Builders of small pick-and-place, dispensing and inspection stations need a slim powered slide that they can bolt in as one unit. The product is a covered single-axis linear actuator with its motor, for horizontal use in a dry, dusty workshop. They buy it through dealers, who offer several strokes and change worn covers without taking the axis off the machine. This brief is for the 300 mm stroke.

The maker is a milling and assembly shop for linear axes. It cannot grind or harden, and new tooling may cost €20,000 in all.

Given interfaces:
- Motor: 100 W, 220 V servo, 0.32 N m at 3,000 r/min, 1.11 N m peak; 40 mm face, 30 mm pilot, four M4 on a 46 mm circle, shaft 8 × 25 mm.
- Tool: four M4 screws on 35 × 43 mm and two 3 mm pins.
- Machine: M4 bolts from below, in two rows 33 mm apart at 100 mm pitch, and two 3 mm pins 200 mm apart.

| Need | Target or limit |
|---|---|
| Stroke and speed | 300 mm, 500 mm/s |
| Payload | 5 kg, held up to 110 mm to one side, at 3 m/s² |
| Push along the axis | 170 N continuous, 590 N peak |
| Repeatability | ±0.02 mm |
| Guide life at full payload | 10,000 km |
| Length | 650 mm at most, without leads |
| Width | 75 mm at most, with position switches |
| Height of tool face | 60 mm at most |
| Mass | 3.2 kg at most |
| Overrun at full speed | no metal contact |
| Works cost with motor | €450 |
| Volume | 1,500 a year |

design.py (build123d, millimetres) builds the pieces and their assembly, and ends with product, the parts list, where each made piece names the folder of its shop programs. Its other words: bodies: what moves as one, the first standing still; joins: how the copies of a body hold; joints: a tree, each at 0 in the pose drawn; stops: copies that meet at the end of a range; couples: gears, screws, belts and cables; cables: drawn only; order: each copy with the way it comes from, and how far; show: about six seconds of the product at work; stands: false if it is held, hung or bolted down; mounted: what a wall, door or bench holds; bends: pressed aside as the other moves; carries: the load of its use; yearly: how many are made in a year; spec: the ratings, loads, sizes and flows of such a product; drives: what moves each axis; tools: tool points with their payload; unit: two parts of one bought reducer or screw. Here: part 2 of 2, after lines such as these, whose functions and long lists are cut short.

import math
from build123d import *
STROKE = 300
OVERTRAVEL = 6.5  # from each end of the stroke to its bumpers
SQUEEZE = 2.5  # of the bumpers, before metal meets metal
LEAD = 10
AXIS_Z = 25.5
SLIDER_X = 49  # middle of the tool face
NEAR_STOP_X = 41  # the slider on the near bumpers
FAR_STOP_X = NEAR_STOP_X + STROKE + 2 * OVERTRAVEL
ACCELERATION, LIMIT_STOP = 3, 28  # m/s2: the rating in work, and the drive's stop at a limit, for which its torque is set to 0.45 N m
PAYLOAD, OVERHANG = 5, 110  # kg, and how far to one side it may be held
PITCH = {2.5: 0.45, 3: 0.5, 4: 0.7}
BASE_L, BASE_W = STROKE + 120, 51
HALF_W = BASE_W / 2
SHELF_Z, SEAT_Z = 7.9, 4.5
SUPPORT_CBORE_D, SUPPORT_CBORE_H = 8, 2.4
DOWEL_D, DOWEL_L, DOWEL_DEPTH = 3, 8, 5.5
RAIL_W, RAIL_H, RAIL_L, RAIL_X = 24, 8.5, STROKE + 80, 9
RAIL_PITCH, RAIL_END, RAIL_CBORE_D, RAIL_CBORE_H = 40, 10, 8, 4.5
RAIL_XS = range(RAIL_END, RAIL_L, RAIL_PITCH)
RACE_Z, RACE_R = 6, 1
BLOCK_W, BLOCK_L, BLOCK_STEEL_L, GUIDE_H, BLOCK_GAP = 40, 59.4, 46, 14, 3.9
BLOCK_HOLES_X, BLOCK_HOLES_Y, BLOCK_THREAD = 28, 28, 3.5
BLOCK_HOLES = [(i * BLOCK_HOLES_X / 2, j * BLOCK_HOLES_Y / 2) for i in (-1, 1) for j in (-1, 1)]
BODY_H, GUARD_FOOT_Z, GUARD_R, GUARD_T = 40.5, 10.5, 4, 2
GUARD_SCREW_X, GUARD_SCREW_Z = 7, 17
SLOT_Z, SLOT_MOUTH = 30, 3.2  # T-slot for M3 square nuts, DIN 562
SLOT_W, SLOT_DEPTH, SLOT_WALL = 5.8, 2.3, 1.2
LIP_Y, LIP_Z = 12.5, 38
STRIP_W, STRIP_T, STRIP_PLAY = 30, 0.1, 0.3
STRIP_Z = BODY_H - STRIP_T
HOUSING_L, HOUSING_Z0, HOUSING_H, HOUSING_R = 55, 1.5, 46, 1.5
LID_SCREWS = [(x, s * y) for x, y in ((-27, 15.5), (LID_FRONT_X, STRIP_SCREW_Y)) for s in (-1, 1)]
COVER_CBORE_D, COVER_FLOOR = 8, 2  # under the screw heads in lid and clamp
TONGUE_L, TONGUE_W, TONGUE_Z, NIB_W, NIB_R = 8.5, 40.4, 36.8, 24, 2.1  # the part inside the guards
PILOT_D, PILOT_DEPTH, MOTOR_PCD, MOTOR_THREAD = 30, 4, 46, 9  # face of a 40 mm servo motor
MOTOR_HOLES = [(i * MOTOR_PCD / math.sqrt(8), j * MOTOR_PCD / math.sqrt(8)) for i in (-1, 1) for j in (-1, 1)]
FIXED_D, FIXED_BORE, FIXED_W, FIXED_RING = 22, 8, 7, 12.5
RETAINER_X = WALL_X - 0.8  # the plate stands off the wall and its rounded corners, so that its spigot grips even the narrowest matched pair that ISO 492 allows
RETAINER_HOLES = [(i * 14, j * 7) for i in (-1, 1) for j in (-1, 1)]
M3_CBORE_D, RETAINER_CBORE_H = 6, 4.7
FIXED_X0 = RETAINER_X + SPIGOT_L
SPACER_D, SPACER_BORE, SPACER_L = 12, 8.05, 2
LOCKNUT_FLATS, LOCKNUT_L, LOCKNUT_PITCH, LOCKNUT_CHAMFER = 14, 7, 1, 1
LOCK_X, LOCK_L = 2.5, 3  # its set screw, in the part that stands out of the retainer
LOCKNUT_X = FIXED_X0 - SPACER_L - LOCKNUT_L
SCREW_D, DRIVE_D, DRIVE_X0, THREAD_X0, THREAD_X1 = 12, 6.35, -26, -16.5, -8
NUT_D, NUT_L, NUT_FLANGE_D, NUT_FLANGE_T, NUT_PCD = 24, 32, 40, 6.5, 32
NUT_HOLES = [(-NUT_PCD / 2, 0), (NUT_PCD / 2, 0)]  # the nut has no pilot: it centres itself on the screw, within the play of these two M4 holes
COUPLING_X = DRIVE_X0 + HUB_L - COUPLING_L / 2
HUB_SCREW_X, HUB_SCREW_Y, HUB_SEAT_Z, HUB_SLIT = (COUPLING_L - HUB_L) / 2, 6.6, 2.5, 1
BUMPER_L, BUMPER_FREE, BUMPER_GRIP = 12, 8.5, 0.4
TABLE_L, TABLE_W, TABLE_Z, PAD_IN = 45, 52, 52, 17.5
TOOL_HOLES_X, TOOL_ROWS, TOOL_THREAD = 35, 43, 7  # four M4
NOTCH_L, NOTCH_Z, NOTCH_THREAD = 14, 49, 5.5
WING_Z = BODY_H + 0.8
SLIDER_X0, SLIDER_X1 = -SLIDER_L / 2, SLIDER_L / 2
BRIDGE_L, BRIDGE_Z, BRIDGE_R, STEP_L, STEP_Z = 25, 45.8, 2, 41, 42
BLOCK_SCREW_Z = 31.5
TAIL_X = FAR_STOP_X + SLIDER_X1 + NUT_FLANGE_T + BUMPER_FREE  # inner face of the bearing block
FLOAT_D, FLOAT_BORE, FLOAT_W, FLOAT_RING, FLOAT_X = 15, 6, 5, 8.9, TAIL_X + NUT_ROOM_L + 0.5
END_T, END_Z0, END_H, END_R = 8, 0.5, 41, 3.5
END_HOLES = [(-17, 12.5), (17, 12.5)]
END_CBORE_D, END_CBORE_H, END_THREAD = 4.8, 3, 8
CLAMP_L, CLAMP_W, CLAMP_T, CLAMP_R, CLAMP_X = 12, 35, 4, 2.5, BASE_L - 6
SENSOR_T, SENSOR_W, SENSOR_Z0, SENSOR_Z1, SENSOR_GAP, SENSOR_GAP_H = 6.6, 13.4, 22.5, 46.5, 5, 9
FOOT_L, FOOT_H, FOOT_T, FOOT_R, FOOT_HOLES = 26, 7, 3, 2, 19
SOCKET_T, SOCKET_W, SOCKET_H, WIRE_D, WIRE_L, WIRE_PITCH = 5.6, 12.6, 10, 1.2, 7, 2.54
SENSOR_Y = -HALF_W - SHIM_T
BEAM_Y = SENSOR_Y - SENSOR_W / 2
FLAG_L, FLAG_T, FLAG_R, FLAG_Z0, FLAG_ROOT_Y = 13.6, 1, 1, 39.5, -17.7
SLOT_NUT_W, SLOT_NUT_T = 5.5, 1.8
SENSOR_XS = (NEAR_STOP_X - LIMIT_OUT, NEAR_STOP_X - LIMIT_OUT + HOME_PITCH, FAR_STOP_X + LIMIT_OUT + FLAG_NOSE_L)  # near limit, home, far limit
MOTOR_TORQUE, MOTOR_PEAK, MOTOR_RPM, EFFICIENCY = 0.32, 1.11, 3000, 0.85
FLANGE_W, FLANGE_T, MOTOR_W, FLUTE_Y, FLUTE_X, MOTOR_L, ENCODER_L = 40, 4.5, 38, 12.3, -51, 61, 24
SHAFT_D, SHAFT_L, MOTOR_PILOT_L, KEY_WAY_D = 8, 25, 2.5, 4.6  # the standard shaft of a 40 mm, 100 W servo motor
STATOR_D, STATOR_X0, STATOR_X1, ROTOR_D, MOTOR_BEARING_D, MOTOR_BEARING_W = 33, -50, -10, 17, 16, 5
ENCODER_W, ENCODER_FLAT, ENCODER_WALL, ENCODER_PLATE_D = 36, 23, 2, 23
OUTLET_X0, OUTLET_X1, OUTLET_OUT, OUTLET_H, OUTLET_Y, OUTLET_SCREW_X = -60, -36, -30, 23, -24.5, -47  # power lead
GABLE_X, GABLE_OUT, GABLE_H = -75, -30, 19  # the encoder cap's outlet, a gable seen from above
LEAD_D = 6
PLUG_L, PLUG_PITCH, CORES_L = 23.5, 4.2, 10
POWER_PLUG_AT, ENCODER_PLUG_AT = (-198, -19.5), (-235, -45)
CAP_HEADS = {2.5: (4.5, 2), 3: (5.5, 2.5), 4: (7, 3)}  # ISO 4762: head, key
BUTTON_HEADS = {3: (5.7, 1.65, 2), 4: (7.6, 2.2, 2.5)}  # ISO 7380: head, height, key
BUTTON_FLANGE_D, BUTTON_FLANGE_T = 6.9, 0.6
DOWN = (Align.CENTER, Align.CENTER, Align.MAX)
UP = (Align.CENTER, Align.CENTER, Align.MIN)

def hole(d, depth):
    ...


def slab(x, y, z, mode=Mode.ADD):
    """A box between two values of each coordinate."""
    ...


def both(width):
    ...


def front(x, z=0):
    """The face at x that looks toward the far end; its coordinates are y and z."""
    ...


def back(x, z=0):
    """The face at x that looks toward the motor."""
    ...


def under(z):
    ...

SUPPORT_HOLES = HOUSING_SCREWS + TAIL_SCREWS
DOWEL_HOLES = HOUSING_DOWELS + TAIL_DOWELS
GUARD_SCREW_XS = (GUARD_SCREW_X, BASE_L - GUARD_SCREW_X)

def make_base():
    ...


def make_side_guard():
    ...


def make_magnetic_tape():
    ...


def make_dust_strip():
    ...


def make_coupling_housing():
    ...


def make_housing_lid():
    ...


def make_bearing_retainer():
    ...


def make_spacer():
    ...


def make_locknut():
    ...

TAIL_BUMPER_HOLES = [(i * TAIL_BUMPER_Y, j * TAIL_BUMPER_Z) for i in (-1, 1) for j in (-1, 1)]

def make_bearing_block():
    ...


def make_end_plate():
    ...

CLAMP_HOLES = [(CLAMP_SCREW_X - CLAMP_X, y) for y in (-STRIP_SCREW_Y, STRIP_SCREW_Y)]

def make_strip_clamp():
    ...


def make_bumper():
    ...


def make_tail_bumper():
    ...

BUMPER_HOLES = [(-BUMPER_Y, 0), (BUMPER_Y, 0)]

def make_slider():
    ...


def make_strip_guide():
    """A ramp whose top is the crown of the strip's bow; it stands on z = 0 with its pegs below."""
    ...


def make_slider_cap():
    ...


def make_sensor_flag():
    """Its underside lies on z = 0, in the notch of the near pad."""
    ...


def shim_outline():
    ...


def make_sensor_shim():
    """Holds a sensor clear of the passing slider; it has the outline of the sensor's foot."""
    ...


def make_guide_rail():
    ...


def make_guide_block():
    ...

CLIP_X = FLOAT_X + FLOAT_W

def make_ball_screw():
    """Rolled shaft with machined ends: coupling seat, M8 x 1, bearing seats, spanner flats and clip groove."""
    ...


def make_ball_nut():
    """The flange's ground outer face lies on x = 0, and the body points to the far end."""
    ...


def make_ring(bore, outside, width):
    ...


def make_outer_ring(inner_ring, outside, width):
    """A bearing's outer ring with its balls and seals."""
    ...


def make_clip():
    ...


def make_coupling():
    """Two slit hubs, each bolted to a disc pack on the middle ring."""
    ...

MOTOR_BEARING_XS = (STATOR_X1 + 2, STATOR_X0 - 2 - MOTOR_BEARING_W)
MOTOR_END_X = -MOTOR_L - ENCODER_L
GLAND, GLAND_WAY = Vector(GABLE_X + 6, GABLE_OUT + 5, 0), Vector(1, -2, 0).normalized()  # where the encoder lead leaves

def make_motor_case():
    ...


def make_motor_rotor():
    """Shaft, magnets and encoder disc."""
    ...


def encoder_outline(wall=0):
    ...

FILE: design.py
def make_encoder_cap():
    with BuildPart() as cap:
        with BuildSketch(back(-MOTOR_L)):
            RectangleRounded(MOTOR_W, MOTOR_W, 4)
        extrude(amount=4)
        extrude(back(-MOTOR_L) * encoder_outline(), ENCODER_L, dir=(-1, 0, 0))
        chamfer(cap.edges().group_by(Axis.X)[0], 0.8)
        with BuildSketch(Plane.XZ.offset(ENCODER_W / 2)):
            with Locations((-MOTOR_L - ENCODER_L / 2 + 0.5, 0)):
                Rectangle(ENCODER_L - 1, ENCODER_FLAT)
        with BuildSketch(Plane.XZ.offset(-GABLE_OUT)):
            with Locations((GABLE_X, 0)):
                Rectangle(2, GABLE_H)
        loft()
        extrude(back(-MOTOR_L) * encoder_outline(ENCODER_WALL), ENCODER_L - ENCODER_WALL, dir=(-1, 0, 0), mode=Mode.SUBTRACT)
        with Locations(back(MOTOR_END_X)):
            hole(ENCODER_PLATE_D, 0.8)
        with Locations(front(-MOTOR_L)), Locations(*MOTOR_HOLES):
            hole(KEY_WAY_D, ENCODER_L)
        with Locations(Plane(GLAND + GLAND_WAY * LEAD_D, z_dir=GLAND_WAY)):
            hole(LEAD_D, 2.7 * LEAD_D)
    return cap.part


def make_encoder_board():
    """The encoder's board on its two posts, with the reading head."""
    with BuildPart() as board:
        with BuildSketch(back(-MOTOR_L)):
            with Locations((0, -12.5), (0, 12.5)):
                Circle(1.75)
        extrude(amount=9)
        with BuildSketch(back(-MOTOR_L - 9)):
            Circle(15)
        extrude(amount=1.6)
        with BuildSketch(back(-MOTOR_L - 10.6)):
            Rectangle(8, 8)
            with Locations((10, 0)):
                Rectangle(4, 12)
        extrude(amount=2.5)
    return board.part


def make_encoder_plate():
    with BuildPart() as plate:
        Cylinder(ENCODER_PLATE_D / 2, 0.8, align=UP)
    return plate.part


def make_lead_outlet():
    with BuildPart() as outlet:
        with BuildSketch(Plane.XZ.offset(MOTOR_W / 2)):
            with Locations(((OUTLET_X0 + OUTLET_X1) / 2, 0)):
                RectangleRounded(OUTLET_X1 - OUTLET_X0, OUTLET_H, 1.5)
        extrude(amount=-OUTLET_OUT - MOTOR_W / 2, taper=2)
        with BuildSketch(Plane.XY):
            Polygon((OUTLET_X0, OUTLET_OUT), (OUTLET_X0 + 9, OUTLET_OUT), (OUTLET_X0, OUTLET_OUT + 7), align=None)
        extrude(amount=MOTOR_W / 2, both=True, mode=Mode.SUBTRACT)
        screws = [(OUTLET_SCREW_X, z) for z in both(OUTLET_H - 4.5)]
        with Locations(Plane.XZ.offset(-OUTLET_OUT)), Locations(*screws):
            hole(5.5, 8)
        with Locations(Plane.XZ.offset(-OUTLET_OUT - 8)), Locations(*screws):
            Cylinder(1.9, 2, align=UP)
        with Locations(front(OUTLET_X1)), Locations((OUTLET_Y, 0)):
            hole(LEAD_D, 5)
    return outlet.part


def plug_size(ways):
    return ways * PLUG_PITCH + 1.4


def make_plug(across, high):
    """A latched plug lying on z = 0, with the bare cores that run to it from the sheath's end at x = 0."""
    w, h = plug_size(across), plug_size(high)
    with BuildPart() as plug:
        with BuildSketch(back(0, h / 2)):
            Circle(1.8)
        with BuildSketch(back(-CORES_L, h / 2)):
            Circle(min(w, h) / 2 - 1.5)
        loft()
        with BuildSketch(back(-CORES_L, h / 2)):
            RectangleRounded(w, h, 0.6)
        extrude(amount=PLUG_L - 9)
        with BuildSketch(back(9 - CORES_L - PLUG_L, h / 2)):
            with GridLocations(PLUG_PITCH, PLUG_PITCH, across, high):
                RectangleRounded(3.7, 3.7, 0.6)
                Circle(1.1, mode=Mode.SUBTRACT)
        extrude(amount=9)
        slab((-CORES_L - 10, -CORES_L - 7), both(3.5), (h, h + 1.5))
        slab((-CORES_L - 19, -CORES_L - 3), both(3.5), (h + 1.5, h + 2.7))
    return plug.part


# ---- Bought: sensors, with the mounting face on y = 0 and the screws on z = 0

def make_slot_sensor():
    with BuildPart() as sensor:
        with BuildSketch(Plane.XY.offset(SENSOR_Z0 - SLOT_Z)):
            with Locations((0, -SENSOR_W / 2)):
                RectangleRounded(SENSOR_T, SENSOR_W, 0.6)
        extrude(amount=SENSOR_Z1 - SENSOR_Z0)
        chamfer(sensor.edges().group_by(Axis.Z)[-1], 0.5)
        top = SENSOR_Z1 - SLOT_Z
        slab(both(SENSOR_T), (-(SENSOR_W + SENSOR_GAP) / 2, -(SENSOR_W - SENSOR_GAP) / 2), (top - SENSOR_GAP_H, top), Mode.SUBTRACT)
        extrude(Plane.XZ * shim_outline(), FOOT_T, dir=(0, -1, 0))
    return sensor.part


def make_sensor_plug():
    """Four-way plug whose wires leave downward; its top lies on z = 0."""
    with BuildPart() as plug:
        with BuildSketch(under(0)):
            RectangleRounded(SOCKET_T, SOCKET_W, 0.8)
        extrude(amount=SOCKET_H)
        with Locations(under(-SOCKET_H)), GridLocations(0, WIRE_PITCH, 1, 4):
            hole(WIRE_D + 0.2, 3)
    return plug.part


# ---- Bought: fasteners

def socket(key, top, depth):
    with BuildSketch(Plane.XY.offset(top)) as hexagon:
        RegularPolygon(key / 2, 6, major_radius=False)
    extrude(hexagon.sketch, -depth, mode=Mode.SUBTRACT)


def shank(d, length):
    Cylinder(d / 2, length - 0.12 * d, align=DOWN)
    with Locations((0, 0, -length)):
        Cone(0.38 * d, d / 2, 0.12 * d, align=UP)


def make_cap_screw(d, length):
    head, key = CAP_HEADS[d]
    with BuildPart() as screw:
        Cylinder(head / 2, d, align=UP)
        chamfer(screw.edges().sort_by(Axis.Z)[-1], d / 12)
        shank(d, length)
        socket(key, d, 0.55 * d)
    return screw.part


def make_button_screw(d, length, flanged=False):
    head, high, key = BUTTON_HEADS[d]
    rim = BUTTON_FLANGE_T if flanged else 0.15 * high
    with BuildPart() as screw:
        with BuildSketch(Plane.XZ):
            with BuildLine():
                Polyline((0.6 * key, high), (0, high), (0, 0), (head / 2, 0), (head / 2, rim))
                RadiusArc((0.6 * key, high), (head / 2, rim), 0.6 * head)
            make_face()
        revolve()
        if flanged:
            Cylinder(BUTTON_FLANGE_D / 2, rim, align=UP)
        shank(d, length)
        socket(key, high, 0.6 * high)
    return screw.part


def make_set_screw(d, length):
    with BuildPart() as screw:
        shank(d, length)
        socket(d / 2, 0, 0.4 * length)
    return screw.part


def make_dowel():
    with BuildPart() as pin:
        Cylinder(DOWEL_D / 2, DOWEL_L, align=UP)
        chamfer(pin.edges().filter_by(GeomType.CIRCLE), 0.3)
    return pin.part


def make_slot_nut():
    with BuildPart() as nut:
        Box(SLOT_NUT_W, SLOT_NUT_W, SLOT_NUT_T, align=DOWN)
        hole(3, SLOT_NUT_T)
    return nut.part


# ---- Places

def on(plane, points=((0, 0),)):
    return [plane.location * Pos(u, v) for u, v in points]


def flank(y):
    """The face at y that looks outward; its coordinates are x and z on -y, and -x and z on +y."""
    return Plane((0, y, 0), x_dir=(-math.copysign(1, y), 0, 0), z_dir=(0, y, 0))


SENSOR_SCREWS = [(x + dx, SLOT_Z) for x in SENSOR_XS for dx in both(FOOT_HOLES)]
MOTOR_X = -HOUSING_L

if __name__ == "__main__":
    motor, slider, axis = Pos(MOTOR_X, 0, AXIS_Z), Pos(SLIDER_X, 0, 0), lambda x: front(x, AXIS_Z).location
    guard, tape, guide, bumper, tail_bumper = make_side_guard(), make_magnetic_tape(), make_strip_guide(), make_bumper(), make_tail_bumper()
    sensor, sensor_plug, shim, slot_nut, dowel = make_slot_sensor(), make_sensor_plug(), make_sensor_shim(), make_slot_nut(), make_dowel()
    fixed_inner, fixed_outer = make_ring(FIXED_BORE, FIXED_RING, FIXED_W), make_outer_ring(FIXED_RING, FIXED_D, FIXED_W)
    motor_bearing = make_ring(SHAFT_D + 0.06, MOTOR_BEARING_D, MOTOR_BEARING_W)
    rail_screw, motor_screw, support_screw = make_cap_screw(4, 8), make_cap_screw(4, 12), make_button_screw(4, 8)
    retainer_screw, block_screw, nut_screw = make_cap_screw(3, 16), make_cap_screw(3, 16), make_cap_screw(4, 16)
    hub_screw, end_screw, sensor_screw = make_cap_screw(2.5, 8), make_cap_screw(2.5, 12), make_button_screw(3, 8)
    guard_screw, cover_screw = make_button_screw(3, 5, True), make_button_screw(3, 6, True)
    assembly = Compound(children=[
        Location() * make_base(),  # Base-1
        *[Pos(BASE_L / 2, 0, 0) * Rot(0, 0, turn) * guard for turn in (180, 0)],  # Side guard
        *[Pos(BASE_L / 2, side * (LIP_Y + STRIP_W / 2) / 2, STRIP_Z) * tape for side in (-1, 1)],  # Magnetic tape
        *[place * guard_screw for side in (-1, 1) for place in on(flank(side * HALF_W), [(-side * x, GUARD_SCREW_Z) for x in GUARD_SCREW_XS])],  # Guard screw
        Pos(0, 0, STRIP_Z) * make_dust_strip(),  # Dust strip-1
        Pos(RAIL_X, 0, SEAT_Z) * make_guide_rail(),  # Guide rail-1
        *[Pos(RAIL_X + x, 0, SEAT_Z + RAIL_H - RAIL_CBORE_H) * rail_screw for x in RAIL_XS],  # Rail screw
        Location() * make_coupling_housing(),  # Coupling housing-1
        *[Pos(x, y, 1) * dowel for x, y in DOWEL_HOLES],  # Dowel
        *[Pos(x, y, SUPPORT_CBORE_H) * Rot(180, 0, 0) * support_screw for x, y in SUPPORT_HOLES],  # Support screw
        Pos(0, 0, BODY_H) * make_housing_lid(),  # Housing lid-1
        *[Pos(x, y, BODY_H + COVER_FLOOR) * cover_screw for x, y in LID_SCREWS],  # Lid screw
        *[axis(FIXED_X0 + k * FIXED_W) * fixed_outer for k in (0, 1)],  # Fixed bearing outer ring
        *[axis(FIXED_X0 + k * FIXED_W) * fixed_inner for k in (0, 1)],  # Fixed bearing inner ring
        Pos(RETAINER_X, 0, AXIS_Z) * make_bearing_retainer(),  # Bearing retainer-1
        *[place * retainer_screw for place in on(front(TONGUE_L - RETAINER_CBORE_H, AXIS_Z), RETAINER_HOLES)],  # Retainer screw
        Pos(0, 0, AXIS_Z) * make_ball_screw(),  # Ball screw-1
        Pos(FIXED_X0 - SPACER_L, 0, AXIS_Z) * make_spacer(),  # Spacer-1
        Pos(LOCKNUT_X, 0, AXIS_Z) * make_locknut(),  # Locknut-1
        Pos(LOCKNUT_X + LOCK_X, 0, AXIS_Z + LOCKNUT_FLATS / 2) * make_set_screw(3, LOCK_L),  # Locking screw-1
        Pos(COUPLING_X, 0, AXIS_Z) * make_coupling(),  # Coupling-1
        *[Pos(COUPLING_X + x, HUB_SCREW_Y, AXIS_Z + HUB_SEAT_Z) * hub_screw for x in (-HUB_SCREW_X, HUB_SCREW_X)],  # Hub screw
        Pos(TAIL_X, 0, 0) * make_bearing_block(),  # Bearing block-1
        axis(FLOAT_X) * make_outer_ring(FLOAT_RING, FLOAT_D - 0.02, FLOAT_W),  # Floating bearing outer ring-1
        axis(FLOAT_X) * make_ring(FLOAT_BORE, FLOAT_RING, FLOAT_W),  # Floating bearing inner ring-1
        axis(CLIP_X) * Rot(0, 0, -90) * make_clip(),  # Clip-1
        *[place * tail_bumper for place in on(front(TAIL_X - BUMPER_FREE, AXIS_Z), TAIL_BUMPER_HOLES)],  # Tail bumper
        Pos(BASE_L, 0, 0) * make_end_plate(),  # End plate-1
        *[place * end_screw for place in on(front(BASE_L + END_T - END_CBORE_H), END_HOLES)],  # End screw
        Pos(CLAMP_X, 0, BODY_H) * make_strip_clamp(),  # Strip clamp-1
        *[Pos(CLAMP_X + x, y, BODY_H + COVER_FLOOR) * cover_screw for x, y in CLAMP_HOLES],  # Clamp screw
        slider * make_slider(),  # Slider-1
        *[slider * place * bumper for place in on(front(SLIDER_X0 - SQUEEZE, AXIS_Z), BUMPER_HOLES)],  # Bumper
        slider * Pos(0, 0, SEAT_Z) * make_guide_block(),  # Guide block-1
        *[slider * Pos(x, y, BLOCK_SCREW_Z) * block_screw for x, y in BLOCK_HOLES],  # Block screw
        slider * Pos(SLIDER_X1, 0, AXIS_Z) * make_ball_nut(),  # Ball nut-1
        *[slider * place * nut_screw for place in on(front(SLIDER_X1 + NUT_FLANGE_T, AXIS_Z), NUT_HOLES)],  # Flange screw
        *[slider * Pos(0, 0, STEP_Z) * Rot(0, 0, turn) * guide for turn in (180, 0)],  # Strip guide
        slider * Pos(0, 0, WING_Z) * make_slider_cap(),  # Slider cap-1
        slider * Pos(0, 0, NOTCH_Z) * make_sensor_flag(),  # Sensor flag-1
        slider * Pos(0, -TOOL_ROWS / 2, NOTCH_Z + FLAG_T) * make_button_screw(3, 5),  # Flag screw-1
        *[Pos(x, SENSOR_Y, SLOT_Z) * sensor for x in SENSOR_XS],  # Slot sensor
        *[Pos(x, BEAM_Y, SENSOR_Z0) * sensor_plug for x in SENSOR_XS],  # Sensor plug
        *[place * shim for place in on(flank(-HALF_W), [(x, SLOT_Z) for x in SENSOR_XS])],  # Sensor shim
        *[place * slot_nut for place in on(flank(SLOT_WALL - HALF_W), SENSOR_SCREWS)],  # Slot nut
        *[place * sensor_screw for place in on(flank(SENSOR_Y - FOOT_T), SENSOR_SCREWS)],  # Sensor screw
        motor * make_motor_case(),  # Motor case-1
        axis(MOTOR_X + STATOR_X0) * make_ring(ROTOR_D + 0.6, STATOR_D, STATOR_X1 - STATOR_X0),  # Motor stator-1
        motor * make_motor_rotor(),  # Motor rotor-1
        *[axis(MOTOR_X + x) * motor_bearing for x in MOTOR_BEARING_XS],  # Motor bearing
        motor * make_encoder_cap(),  # Encoder cap-1
        motor * make_encoder_board(),  # Encoder board-1
        axis(MOTOR_X + MOTOR_END_X) * make_encoder_plate(),  # Encoder plate-1
        motor * make_lead_outlet(),  # Lead outlet-1
        *[place * motor_screw for place in on(back(MOTOR_X - FLANGE_T, AXIS_Z), MOTOR_HOLES)],  # Motor screw
        Pos(*POWER_PLUG_AT) * make_plug(2, 2),  # Power plug-1
        Pos(*ENCODER_PLUG_AT) * make_plug(3, 3),  # Encoder plug-1
    ])


# ---- Product

def copies(name, count, first=1):
    return [f"{name}-{k}" for k in range(first, first + count)]


def made(folder, material, finish, **more):
    return {"folder": folder, "material": material, "finish": finish, **more}


def thread(male, d, start, end, pitch=None):
    return {"male": male, "d": d, "pitch": pitch or PITCH[d], "from": list(start), "to": list(end)}


def flanged_screw(length, finish):
    return {"bought": f"flanged button head screw M3 x {length}", "material": "steel", "finish": finish, "grams": 0.7, "threads": [thread(True, 3, (0, 0, 0), (0, 0, -length))]}


def lead(d, points, start, end):
    """A cable through points; between its ends it heads from one neighbour to the next."""
    ways = [start, *[tuple((Vector(b) - Vector(a)).normalized()) for a, b in zip(points, points[2:])], end]
    return {"d": d, "finish": "black rubber", "through": [["frame", list(p), list(w)] for p, w in zip(points, ways)]}


def put(names, way=None, travel=0, **more):
    return {"put": [names] if isinstance(names, str) else names, **({"from": list(way), "travel": travel} if way else {}), **more}


ABOVE, BELOW, MOTOR_END, FAR_END, NEAR_SIDE, FAR_SIDE = (0, 0, 1), (0, 0, -1), (-1, 0, 0), (1, 0, 0), (0, -1, 0), (0, 1, 0)
SERVO = "AC servo motor 40 mm, 100 W, 220 V, 0.32 N m, 3000 r/min, with 17-bit encoder and leads"
BALL_SCREW = "ball screw 12 x 10 C7 with play-free flanged nut; ends and flange machined to order"
LINEAR_GUIDE = "miniature linear guide, size 12 wide: rail 24 x 8.5 with one long block 40 x 59.4; C 5.1 kN, C0 7.8 kN, static moments 96 N m in roll, 56 N m in pitch and yaw"
FIXED_BEARING = "angular contact ball bearing 708A, 8 x 22 x 7, matched pair"
FLOATING_BEARING = "ball bearing 696ZZ, 6 x 15 x 5"
SENSOR = "slot photo sensor, 5 mm slot, 5-24 V 35 mA NPN, with 4-way plug"
MOTOR_PARTS = ["Motor case-1", "Motor stator-1", "Motor rotor-1", *copies("Motor bearing", 2), "Encoder cap-1", "Encoder board-1", "Encoder plate-1", "Lead outlet-1"]
NEWTONS_PER_NM = 2 * math.pi * EFFICIENCY / (LEAD / 1000)
THRUST, PEAK_THRUST = round(MOTOR_TORQUE * NEWTONS_PER_NM, -1), round(MOTOR_PEAK * NEWTONS_PER_NM, -1)
TRAVEL = [NEAR_STOP_X - SLIDER_X, FAR_STOP_X - SLIDER_X]
START = TRAVEL[0] + OVERTRAVEL  # of the working stroke
POWER_PLUG_Z, ENCODER_PLUG_Z = plug_size(2) / 2, plug_size(3) / 2
SILVER, SLATE, BLACK = "#cfd0cd anodised aluminium", "#a4a9b4 anodised aluminium", "#2a2a2a plastic"

product = {
    "name": "Single-axis ball screw robot, 51 mm base, 300 mm stroke",
    "yearly": 1500,
    "pieces": {
        "Base": made("base", "aluminium 6063-T6", SILVER),
        "Side guard": made("side_guard", "aluminium 6063-T6", SILVER),
        "Coupling housing": made("coupling_housing", "aluminium 6061-T6", SLATE),
        "Housing lid": made("housing_lid", "aluminium 6061-T6", SLATE),
        "Bearing block": made("bearing_block", "aluminium 6061-T6", SILVER),
        "End plate": made("end_plate", "aluminium 6061-T6", SILVER),
        "Slider": made("slider", "aluminium 6061-T6", SILVER),
        "Slider cap": made("slider_cap", "acetal (POM)", BLACK),
        "Strip guide": made("strip_guide", "acetal (POM)", "white plastic"),
        "Dust strip": made("dust_strip", "stainless spring steel 301", "#7d7e7b steel", flexible=True),
        "Strip clamp": made("strip_clamp", "stainless steel 304", "stainless steel"),
        "Bearing retainer": made("bearing_retainer", "steel C45", "blackened steel"),
        "Spacer": made("spacer", "steel C45", "blackened steel"),
        "Locknut": made("locknut", "steel C45", "blackened steel", threads=[thread(False, FIXED_BORE, (0, 0, 0), (LOCKNUT_L, 0, 0), LOCKNUT_PITCH)]),
        "Bumper": made("bumper", "TPU", "black rubber"),
        "Tail bumper": made("tail_bumper", "TPU", "black rubber"),
        "Sensor flag": made("sensor_flag", "steel DC01", "zinc steel"),
        "Sensor shim": made("sensor_shim", "steel DC01", "zinc steel"),
        "Magnetic tape": {"bought": "self-adhesive magnetic tape 2.5 x 1", "material": "rubber", "finish": "black rubber", "grams": 4},
        "Guide rail": {"bought": LINEAR_GUIDE, "material": "steel", "finish": "steel", "grams": round(1.52 * RAIL_L)},
        "Guide block": {"bought": LINEAR_GUIDE, "material": "steel", "finish": "steel", "grams": 93,
                        "threads": [thread(False, 3, (x, y, GUIDE_H), (x, y, GUIDE_H - BLOCK_THREAD)) for x, y in BLOCK_HOLES]},
        "Ball screw": {"bought": BALL_SCREW, "material": "steel", "finish": "steel", "grams": round(0.74 * (CLIP_X - DRIVE_X0)),
                       "threads": [thread(True, FIXED_BORE, (THREAD_X0, 0, 0), (THREAD_X1, 0, 0), LOCKNUT_PITCH)]},
        "Ball nut": {"bought": BALL_SCREW, "material": "steel", "finish": "steel", "grams": 100},
        "Fixed bearing outer ring": {"bought": FIXED_BEARING, "material": "steel", "finish": "steel", "grams": 8},
        "Fixed bearing inner ring": {"bought": FIXED_BEARING, "material": "steel", "finish": "steel", "grams": 4},
        "Floating bearing outer ring": {"bought": FLOATING_BEARING, "material": "steel", "finish": "steel", "grams": 2.6},
        "Floating bearing inner ring": {"bought": FLOATING_BEARING, "material": "steel", "finish": "steel", "grams": 1.3},
        "Clip": {"bought": "DIN6799 5"},
        "Coupling": {"bought": "disc coupling 20 x 22, clamp hubs 8 and 6.35, 1.5 N m", "material": "aluminium", "finish": "aluminium", "grams": 14,
                     "threads": [thread(False, 2.5, (x, HUB_SCREW_Y, -HUB_SLIT / 2), (x, HUB_SCREW_Y, -7)) for x in (-HUB_SCREW_X, HUB_SCREW_X)]},
        "Motor case": {"bought": SERVO, "material": "aluminium", "finish": "#d5e2ea paint", "grams": 125},
        "Motor stator": {"bought": SERVO, "material": "steel", "finish": "copper", "grams": 190},
        "Motor rotor": {"bought": SERVO, "material": "steel", "finish": "steel", "grams": 85},
        "Motor bearing": {"bought": SERVO, "material": "steel", "finish": "steel", "grams": 4},
        "Encoder cap": {"bought": SERVO, "material": "PBT-GF30", "finish": BLACK, "grams": 22},
        "Encoder board": {"bought": SERVO, "material": "FR4", "finish": "green plastic", "grams": 6},
        "Encoder plate": {"bought": SERVO, "material": "aluminium", "finish": "aluminium", "grams": 1},
        "Lead outlet": {"bought": SERVO, "material": "PBT-GF30", "finish": BLACK, "grams": 10},
        "Power plug": {"bought": "latched plug, 4-way, 4.2 pitch, 600 V 9 A", "material": "PA6", "finish": "#efeee6 plastic", "grams": 4},
        "Encoder plug": {"bought": "latched plug, 9-way, 4.2 pitch", "material": "PA6", "finish": "#efeee6 plastic", "grams": 6},
        "Slot sensor": {"bought": SENSOR, "material": "PBT-GF30", "finish": BLACK, "grams": 3},
        "Sensor plug": {"bought": SENSOR, "material": "PBT-GF30", "finish": "#4a4a4a plastic", "grams": 1},
        "Slot nut": {"bought": "square nut M3, DIN 562", "material": "steel", "finish": "zinc steel", "grams": 0.3, "threads": [thread(False, 3, (0, 0, 0), (0, 0, -SLOT_NUT_T))]},
        "Guard screw": flanged_screw(5, "zinc steel"),
        "Lid screw": flanged_screw(6, "blackened steel"),
        "Clamp screw": flanged_screw(6, "zinc steel"),
        "Rail screw": {"bought": "ISO4762 M4x8"},
        "Motor screw": {"bought": "ISO4762 M4x12", "finish": "zinc steel"},
        "Support screw": {"bought": "ISO7380 M4x8"},
        "Retainer screw": {"bought": "ISO4762 M3x16"},
        "Block screw": {"bought": "ISO4762 M3x16"},
        "Flange screw": {"bought": "ISO4762 M4x16"},
        "Hub screw": {"bought": "ISO4762 M2.5x8"},
        "End screw": {"bought": "ISO4762 M2.5x12"},
        "Flag screw": {"bought": "ISO7380 M3x5", "finish": "zinc steel"},
        "Sensor screw": {"bought": "ISO7380 M3x8", "finish": "zinc steel"},
        "Locking screw": {"bought": f"set screw M3 x {LOCK_L} with brass tip", "material": "steel", "finish": "blackened steel", "grams": 0.1,
                          "threads": [thread(True, 3, (0, 0, 0), (0, 0, -LOCK_L))]},
        "Dowel": {"bought": "ISO2338 3x8"},
    },
    "bodies": {
        "frame": ["Base-1"],
        "slider": ["Slider-1", "Guide block-1", "Ball nut-1", "Slider cap-1", "Sensor flag-1", "Flag screw-1", *copies("Strip guide", 2), *copies("Block screw", 4),
                   *copies("Flange screw", 2), *copies("Bumper", 2)],
        "spindle": ["Ball screw-1", "Motor rotor-1", "Coupling-1", "Spacer-1", "Locknut-1", "Locking screw-1", "Clip-1", "Floating bearing inner ring-1",
                    *copies("Fixed bearing inner ring", 2), *copies("Hub screw", 2)],
    },
    "joins": [
        *[[f"Magnetic tape-{k}", f"Side guard-{k}", "glue"] for k in (1, 2)],
        *[[pin, "Coupling housing-1", "press"] for pin in copies("Dowel", 2)],
        *[[pin, "Bearing block-1", "press"] for pin in copies("Dowel", 2, 3)],
        *[[bumper, "Slider-1", "press"] for bumper in copies("Bumper", 2)],
        *[[bumper, "Bearing block-1", "press"] for bumper in copies("Tail bumper", 4)],
        ["Slider cap-1", "Slider-1", "snap"],
        ["Clip-1", "Ball screw-1", "snap"],
        ["Coupling-1", "Motor rotor-1", "clamp"],
        ["Coupling-1", "Ball screw-1", "clamp"],
    ],
    "joints": [
        {"name": "slide", "type": "slide", "on": "frame", "moves": "slider", "at": [SLIDER_X, 0, SEAT_Z + RACE_Z], "axis": [1, 0, 0], "range": TRAVEL},
        {"name": "spindle", "type": "hinge", "on": "frame", "moves": "spindle", "at": [0, 0, AXIS_Z], "axis": [1, 0, 0]},
    ],
    "stops": [
        {"joint": "slide", "at": TRAVEL[0], "between": ["Bumper-1", "Coupling housing-1"]},
        {"joint": "slide", "at": TRAVEL[1], "between": ["Ball nut-1", "Tail bumper-1"]},
    ],
    "couples": [{"follows": "spindle", "drive": "slide", "ratio": -360 / LEAD, "between": ["Ball screw-1", "Ball nut-1"], "unit": True}],
    "bends": [["Dust strip-1", piece] for piece in ("Strip guide-1", "Strip guide-2", "Slider cap-1", "Slider-1")],
    "drives": [{"joint": "slide", "by": ["Motor stator-1", "Motor rotor-1"], "rated": THRUST, "peak": PEAK_THRUST,
                "speed": MOTOR_RPM / 60 * LEAD, "brake": False}],
    "tools": [{"on": "Slider-1", "at": [SLIDER_X, 0, TABLE_Z], "payload_kg": PAYLOAD}],
    # Rails, all from the machine's cabinet, which holds the servo drive and a 24 V supply fused at 1 A:
    #   220 V three-phase, 0.96 A rated, 3.3 A peak: power plug (9 A), power lead (U, V, W, earth; 0.5 mm2), motor. The drive has a 6 A breaker and trips on overload.
    #   5 V, 0.2 A: encoder plug (9 ways: supply 2, data 2, battery 2, shield 1, two spare), shielded encoder lead, encoder board. The shield is earthed at the drive.
    #   24 V DC, 3 x 35 mA: the plug under each sensor (+, mode, out, 0 V); the outputs go to the drive's two travel-inhibit inputs and its home input.
    # The limits conduct while their slot is clear, so a broken wire stops the axis; the cabinet's stop button takes the drive's torque off and shorts the windings. No holding brake is fitted.
    # The motor's case has the lead's earth; housing and base are bonded to it and to the machine's frame by their threads and dowel holes, which are left unanodised.
    "cables": [
        lead(LEAD_D, [(MOTOR_X + OUTLET_X1 - 4, OUTLET_Y, AXIS_Z), (MOTOR_X + OUTLET_X1 + 2, OUTLET_Y, AXIS_Z), (-81, -34, 24), (-89, -45, 19), (-102, -46, 15), (-135, -30, 7.5),
                      (-172, -21, POWER_PLUG_Z), (*POWER_PLUG_AT, POWER_PLUG_Z)], FAR_END, MOTOR_END),
        lead(LEAD_D, [*[tuple(GLAND + GLAND_WAY * out + (MOTOR_X, 0, AXIS_Z)) for out in (-9, 3)], (-119, -46, 24), (-131, -57, 21), (-149, -48, 18), (-169, -37, 14),
                      (-203, -42, 8), (*ENCODER_PLUG_AT, ENCODER_PLUG_Z)], tuple(GLAND_WAY), MOTOR_END),
        *[lead(WIRE_D, [(x, BEAM_Y + (k - 1.5) * WIRE_PITCH, SENSOR_Z0 - SOCKET_H + dz) for dz in (3, -WIRE_L)], BELOW, BELOW) for x in SENSOR_XS for k in range(4)],
    ],
    # Rail, block, flange, retainer, support and flag screws and the locknut's set screw go in with medium thread locker; the rail's are tightened to 1.5 N m.
    # The retainer stands off its wall, so its screws are tightened crosswise to 0.35 N m and no more.
    # The locknut takes 2.5 N m from a socket through the housing's throat, against a spanner on the shaft's flats.
    # The slider is pushed against its fence while the block screws take 1 N m. The flange screws are run in loose; the slider is then
    # run to the far bumpers, where the nut centres itself on the screw, and they are tightened through the bearing block.
    # The strip is fastened under the lid first; with the cap on, the slider is run from end to end to lay it on the tapes, and the clamp is tightened last.
    # Greasing: with the end plate off and the slider on the far bumpers, a needle through the bearing block reaches the ports of nut and guide block.
    # Service: motor and coupling come out after the lid and one hub screw; strip, strip guides and cap wear, and are changed together after 10,000 km.
    "order": [
        put("Base-1"),
        put(["Guide rail-1", "Guide block-1"], ABOVE, 30),
        put(copies("Rail screw", len(RAIL_XS) - 2, 3), ABOVE, 30),
        put(copies("Rail screw", 2), ABOVE, 30, aside={"Guide block-1": [100, 0, 0]}),
        {"group": "tail", "steps": [put("Bearing block-1"), put(copies("Dowel", 2, 3), BELOW, 15), put(copies("Tail bumper", 4), MOTOR_END, 15)]},
        {"group": "drive", "steps": [
            put("Coupling housing-1"),
            put(copies("Dowel", 2), BELOW, 15),
            put(["Fixed bearing outer ring-2", "Fixed bearing inner ring-2"], MOTOR_END, 70),
            put(["Fixed bearing outer ring-1", "Fixed bearing inner ring-1"], MOTOR_END, 70),
            put("Bearing retainer-1", path=[[-2, 0, 0], [0, 0, 40]]),
            put(copies("Retainer screw", 4), FAR_END, 30),
            put(["Ball screw-1", "Ball nut-1"], FAR_END, 50),
            put("Spacer-1", MOTOR_END, 60),
            put("Locknut-1", MOTOR_END, 60),
            put("Locking screw-1", ABOVE, 20),
            put(["Floating bearing inner ring-1", "Floating bearing outer ring-1"], FAR_END, 15),
            put("Clip-1", ABOVE, 15),
            put("@tail", FAR_END, 45),
        ]},
        put("@drive", ABOVE, 60),
        put(copies("Support screw", len(SUPPORT_HOLES)), BELOW, 15),
        {"group": "carriage", "steps": [put("Slider-1"), put(copies("Bumper", 2), MOTOR_END, 15)]},
        put("@carriage", ABOVE, 40),
        put(copies("Block screw", 4), ABOVE, 45),
        put(copies("Flange screw", 2), FAR_END, 45),
        put(copies("Strip guide", 2), ABOVE, 15),
        {"group": "near guard", "steps": [put("Side guard-1"), put("Magnetic tape-1", ABOVE, 10), put(copies("Slot nut", 6), FAR_END, BASE_L)]},
        put("@near guard", NEAR_SIDE, 30),
        put(copies("Guard screw", 2), NEAR_SIDE, 15),
        {"group": "far guard", "steps": [put("Side guard-2"), put("Magnetic tape-2", ABOVE, 10)]},
        put("@far guard", FAR_SIDE, 30),
        put(copies("Guard screw", 2, 3), FAR_SIDE, 15),
        {"group": "motor", "steps": [put(MOTOR_PARTS), put("Coupling-1", FAR_END, 20), put("Hub screw-1", ABOVE, 20)]},
        put("@motor", MOTOR_END, 45),
        *[put(f"Motor screw-{k}", path=[[-14, 0, 0], [0, -math.copysign(20, u), math.copysign(20, v)]]) for k, (u, v) in enumerate(MOTOR_HOLES, 1)],
        put("Hub screw-2", ABOVE, 30),
        put(["Power plug-1", "Encoder plug-1"], ABOVE, 20),  # they come with the motor, crimped to its leads
        put("Dust strip-1", ABOVE, 25),
        put("Housing lid-1", ABOVE, 15),
        put(copies("Lid screw", 4), ABOVE, 15),
        put("Slider cap-1", ABOVE, 20),
        put("Strip clamp-1", ABOVE, 15),
        put(copies("Clamp screw", 2), ABOVE, 15),
        put("End plate-1", FAR_END, 15),
        put(copies("End screw", 2), FAR_END, 20),
        put(copies("Sensor shim", 3), NEAR_SIDE, 15),
        *[put([f"Slot sensor-{k}", f"Sensor plug-{k}"], NEAR_SIDE, 25) for k in (1, 2, 3)],
        put(copies("Sensor screw", 6), NEAR_SIDE, 20),
        put("Sensor flag-1", ABOVE, 20),
        put("Flag screw-1", ABOVE, 15),
    ],
    "show": [
        {"move": {"slide": START + STROKE}, "seconds": 1.6},
        {"move": {"slide": START + STROKE * 2 / 3}, "seconds": 0.9},
        {"move": {"slide": START + STROKE / 3}, "seconds": 0.9},
        {"move": {"slide": START + STROKE * 5 / 6}, "seconds": 1.1},
        {"move": {"slide": 0}, "seconds": 1.5},
    ],
    "carries": [{"on": ["Slider-1"], "newtons": 50}],
    "stands": False,  # it is bolted into a machine, whose guarding covers the slider's travel
    "mounted": ["Base-1"],
    "spec": {
        "grams": 2800,
        "volts": 220, "watts": 100,
        # With the payload held to one side, the guide block lasts over 10,000 km at the rated acceleration, and has a static safety of 2.5 in a limit stop.
        "loads": [  # the motor's peak thrust; the payload's weight, which gives the rated 5.5 N m; its inertia in work and in a limit stop
            {"on": "Slider-1", "newtons": PEAK_THRUST, "way": [1, 0, 0], "at": [SLIDER_X, 0, TABLE_Z]},
            {"on": "Slider-1", "newtons": 50, "way": [0, 0, -1], "at": [SLIDER_X, OVERHANG, TABLE_Z]},
            *[{"on": "Slider-1", "newtons": PAYLOAD * rate, "way": [1, 0, 0], "at": [SLIDER_X, OVERHANG, TABLE_Z]} for rate in (ACCELERATION, LIMIT_STOP)],
        ],
        "mates": [["Coupling housing-1", f"PCD {MOTOR_PCD}"], ["Slider-1", "M4"], ["Base-1", "M4"]],
    },
}
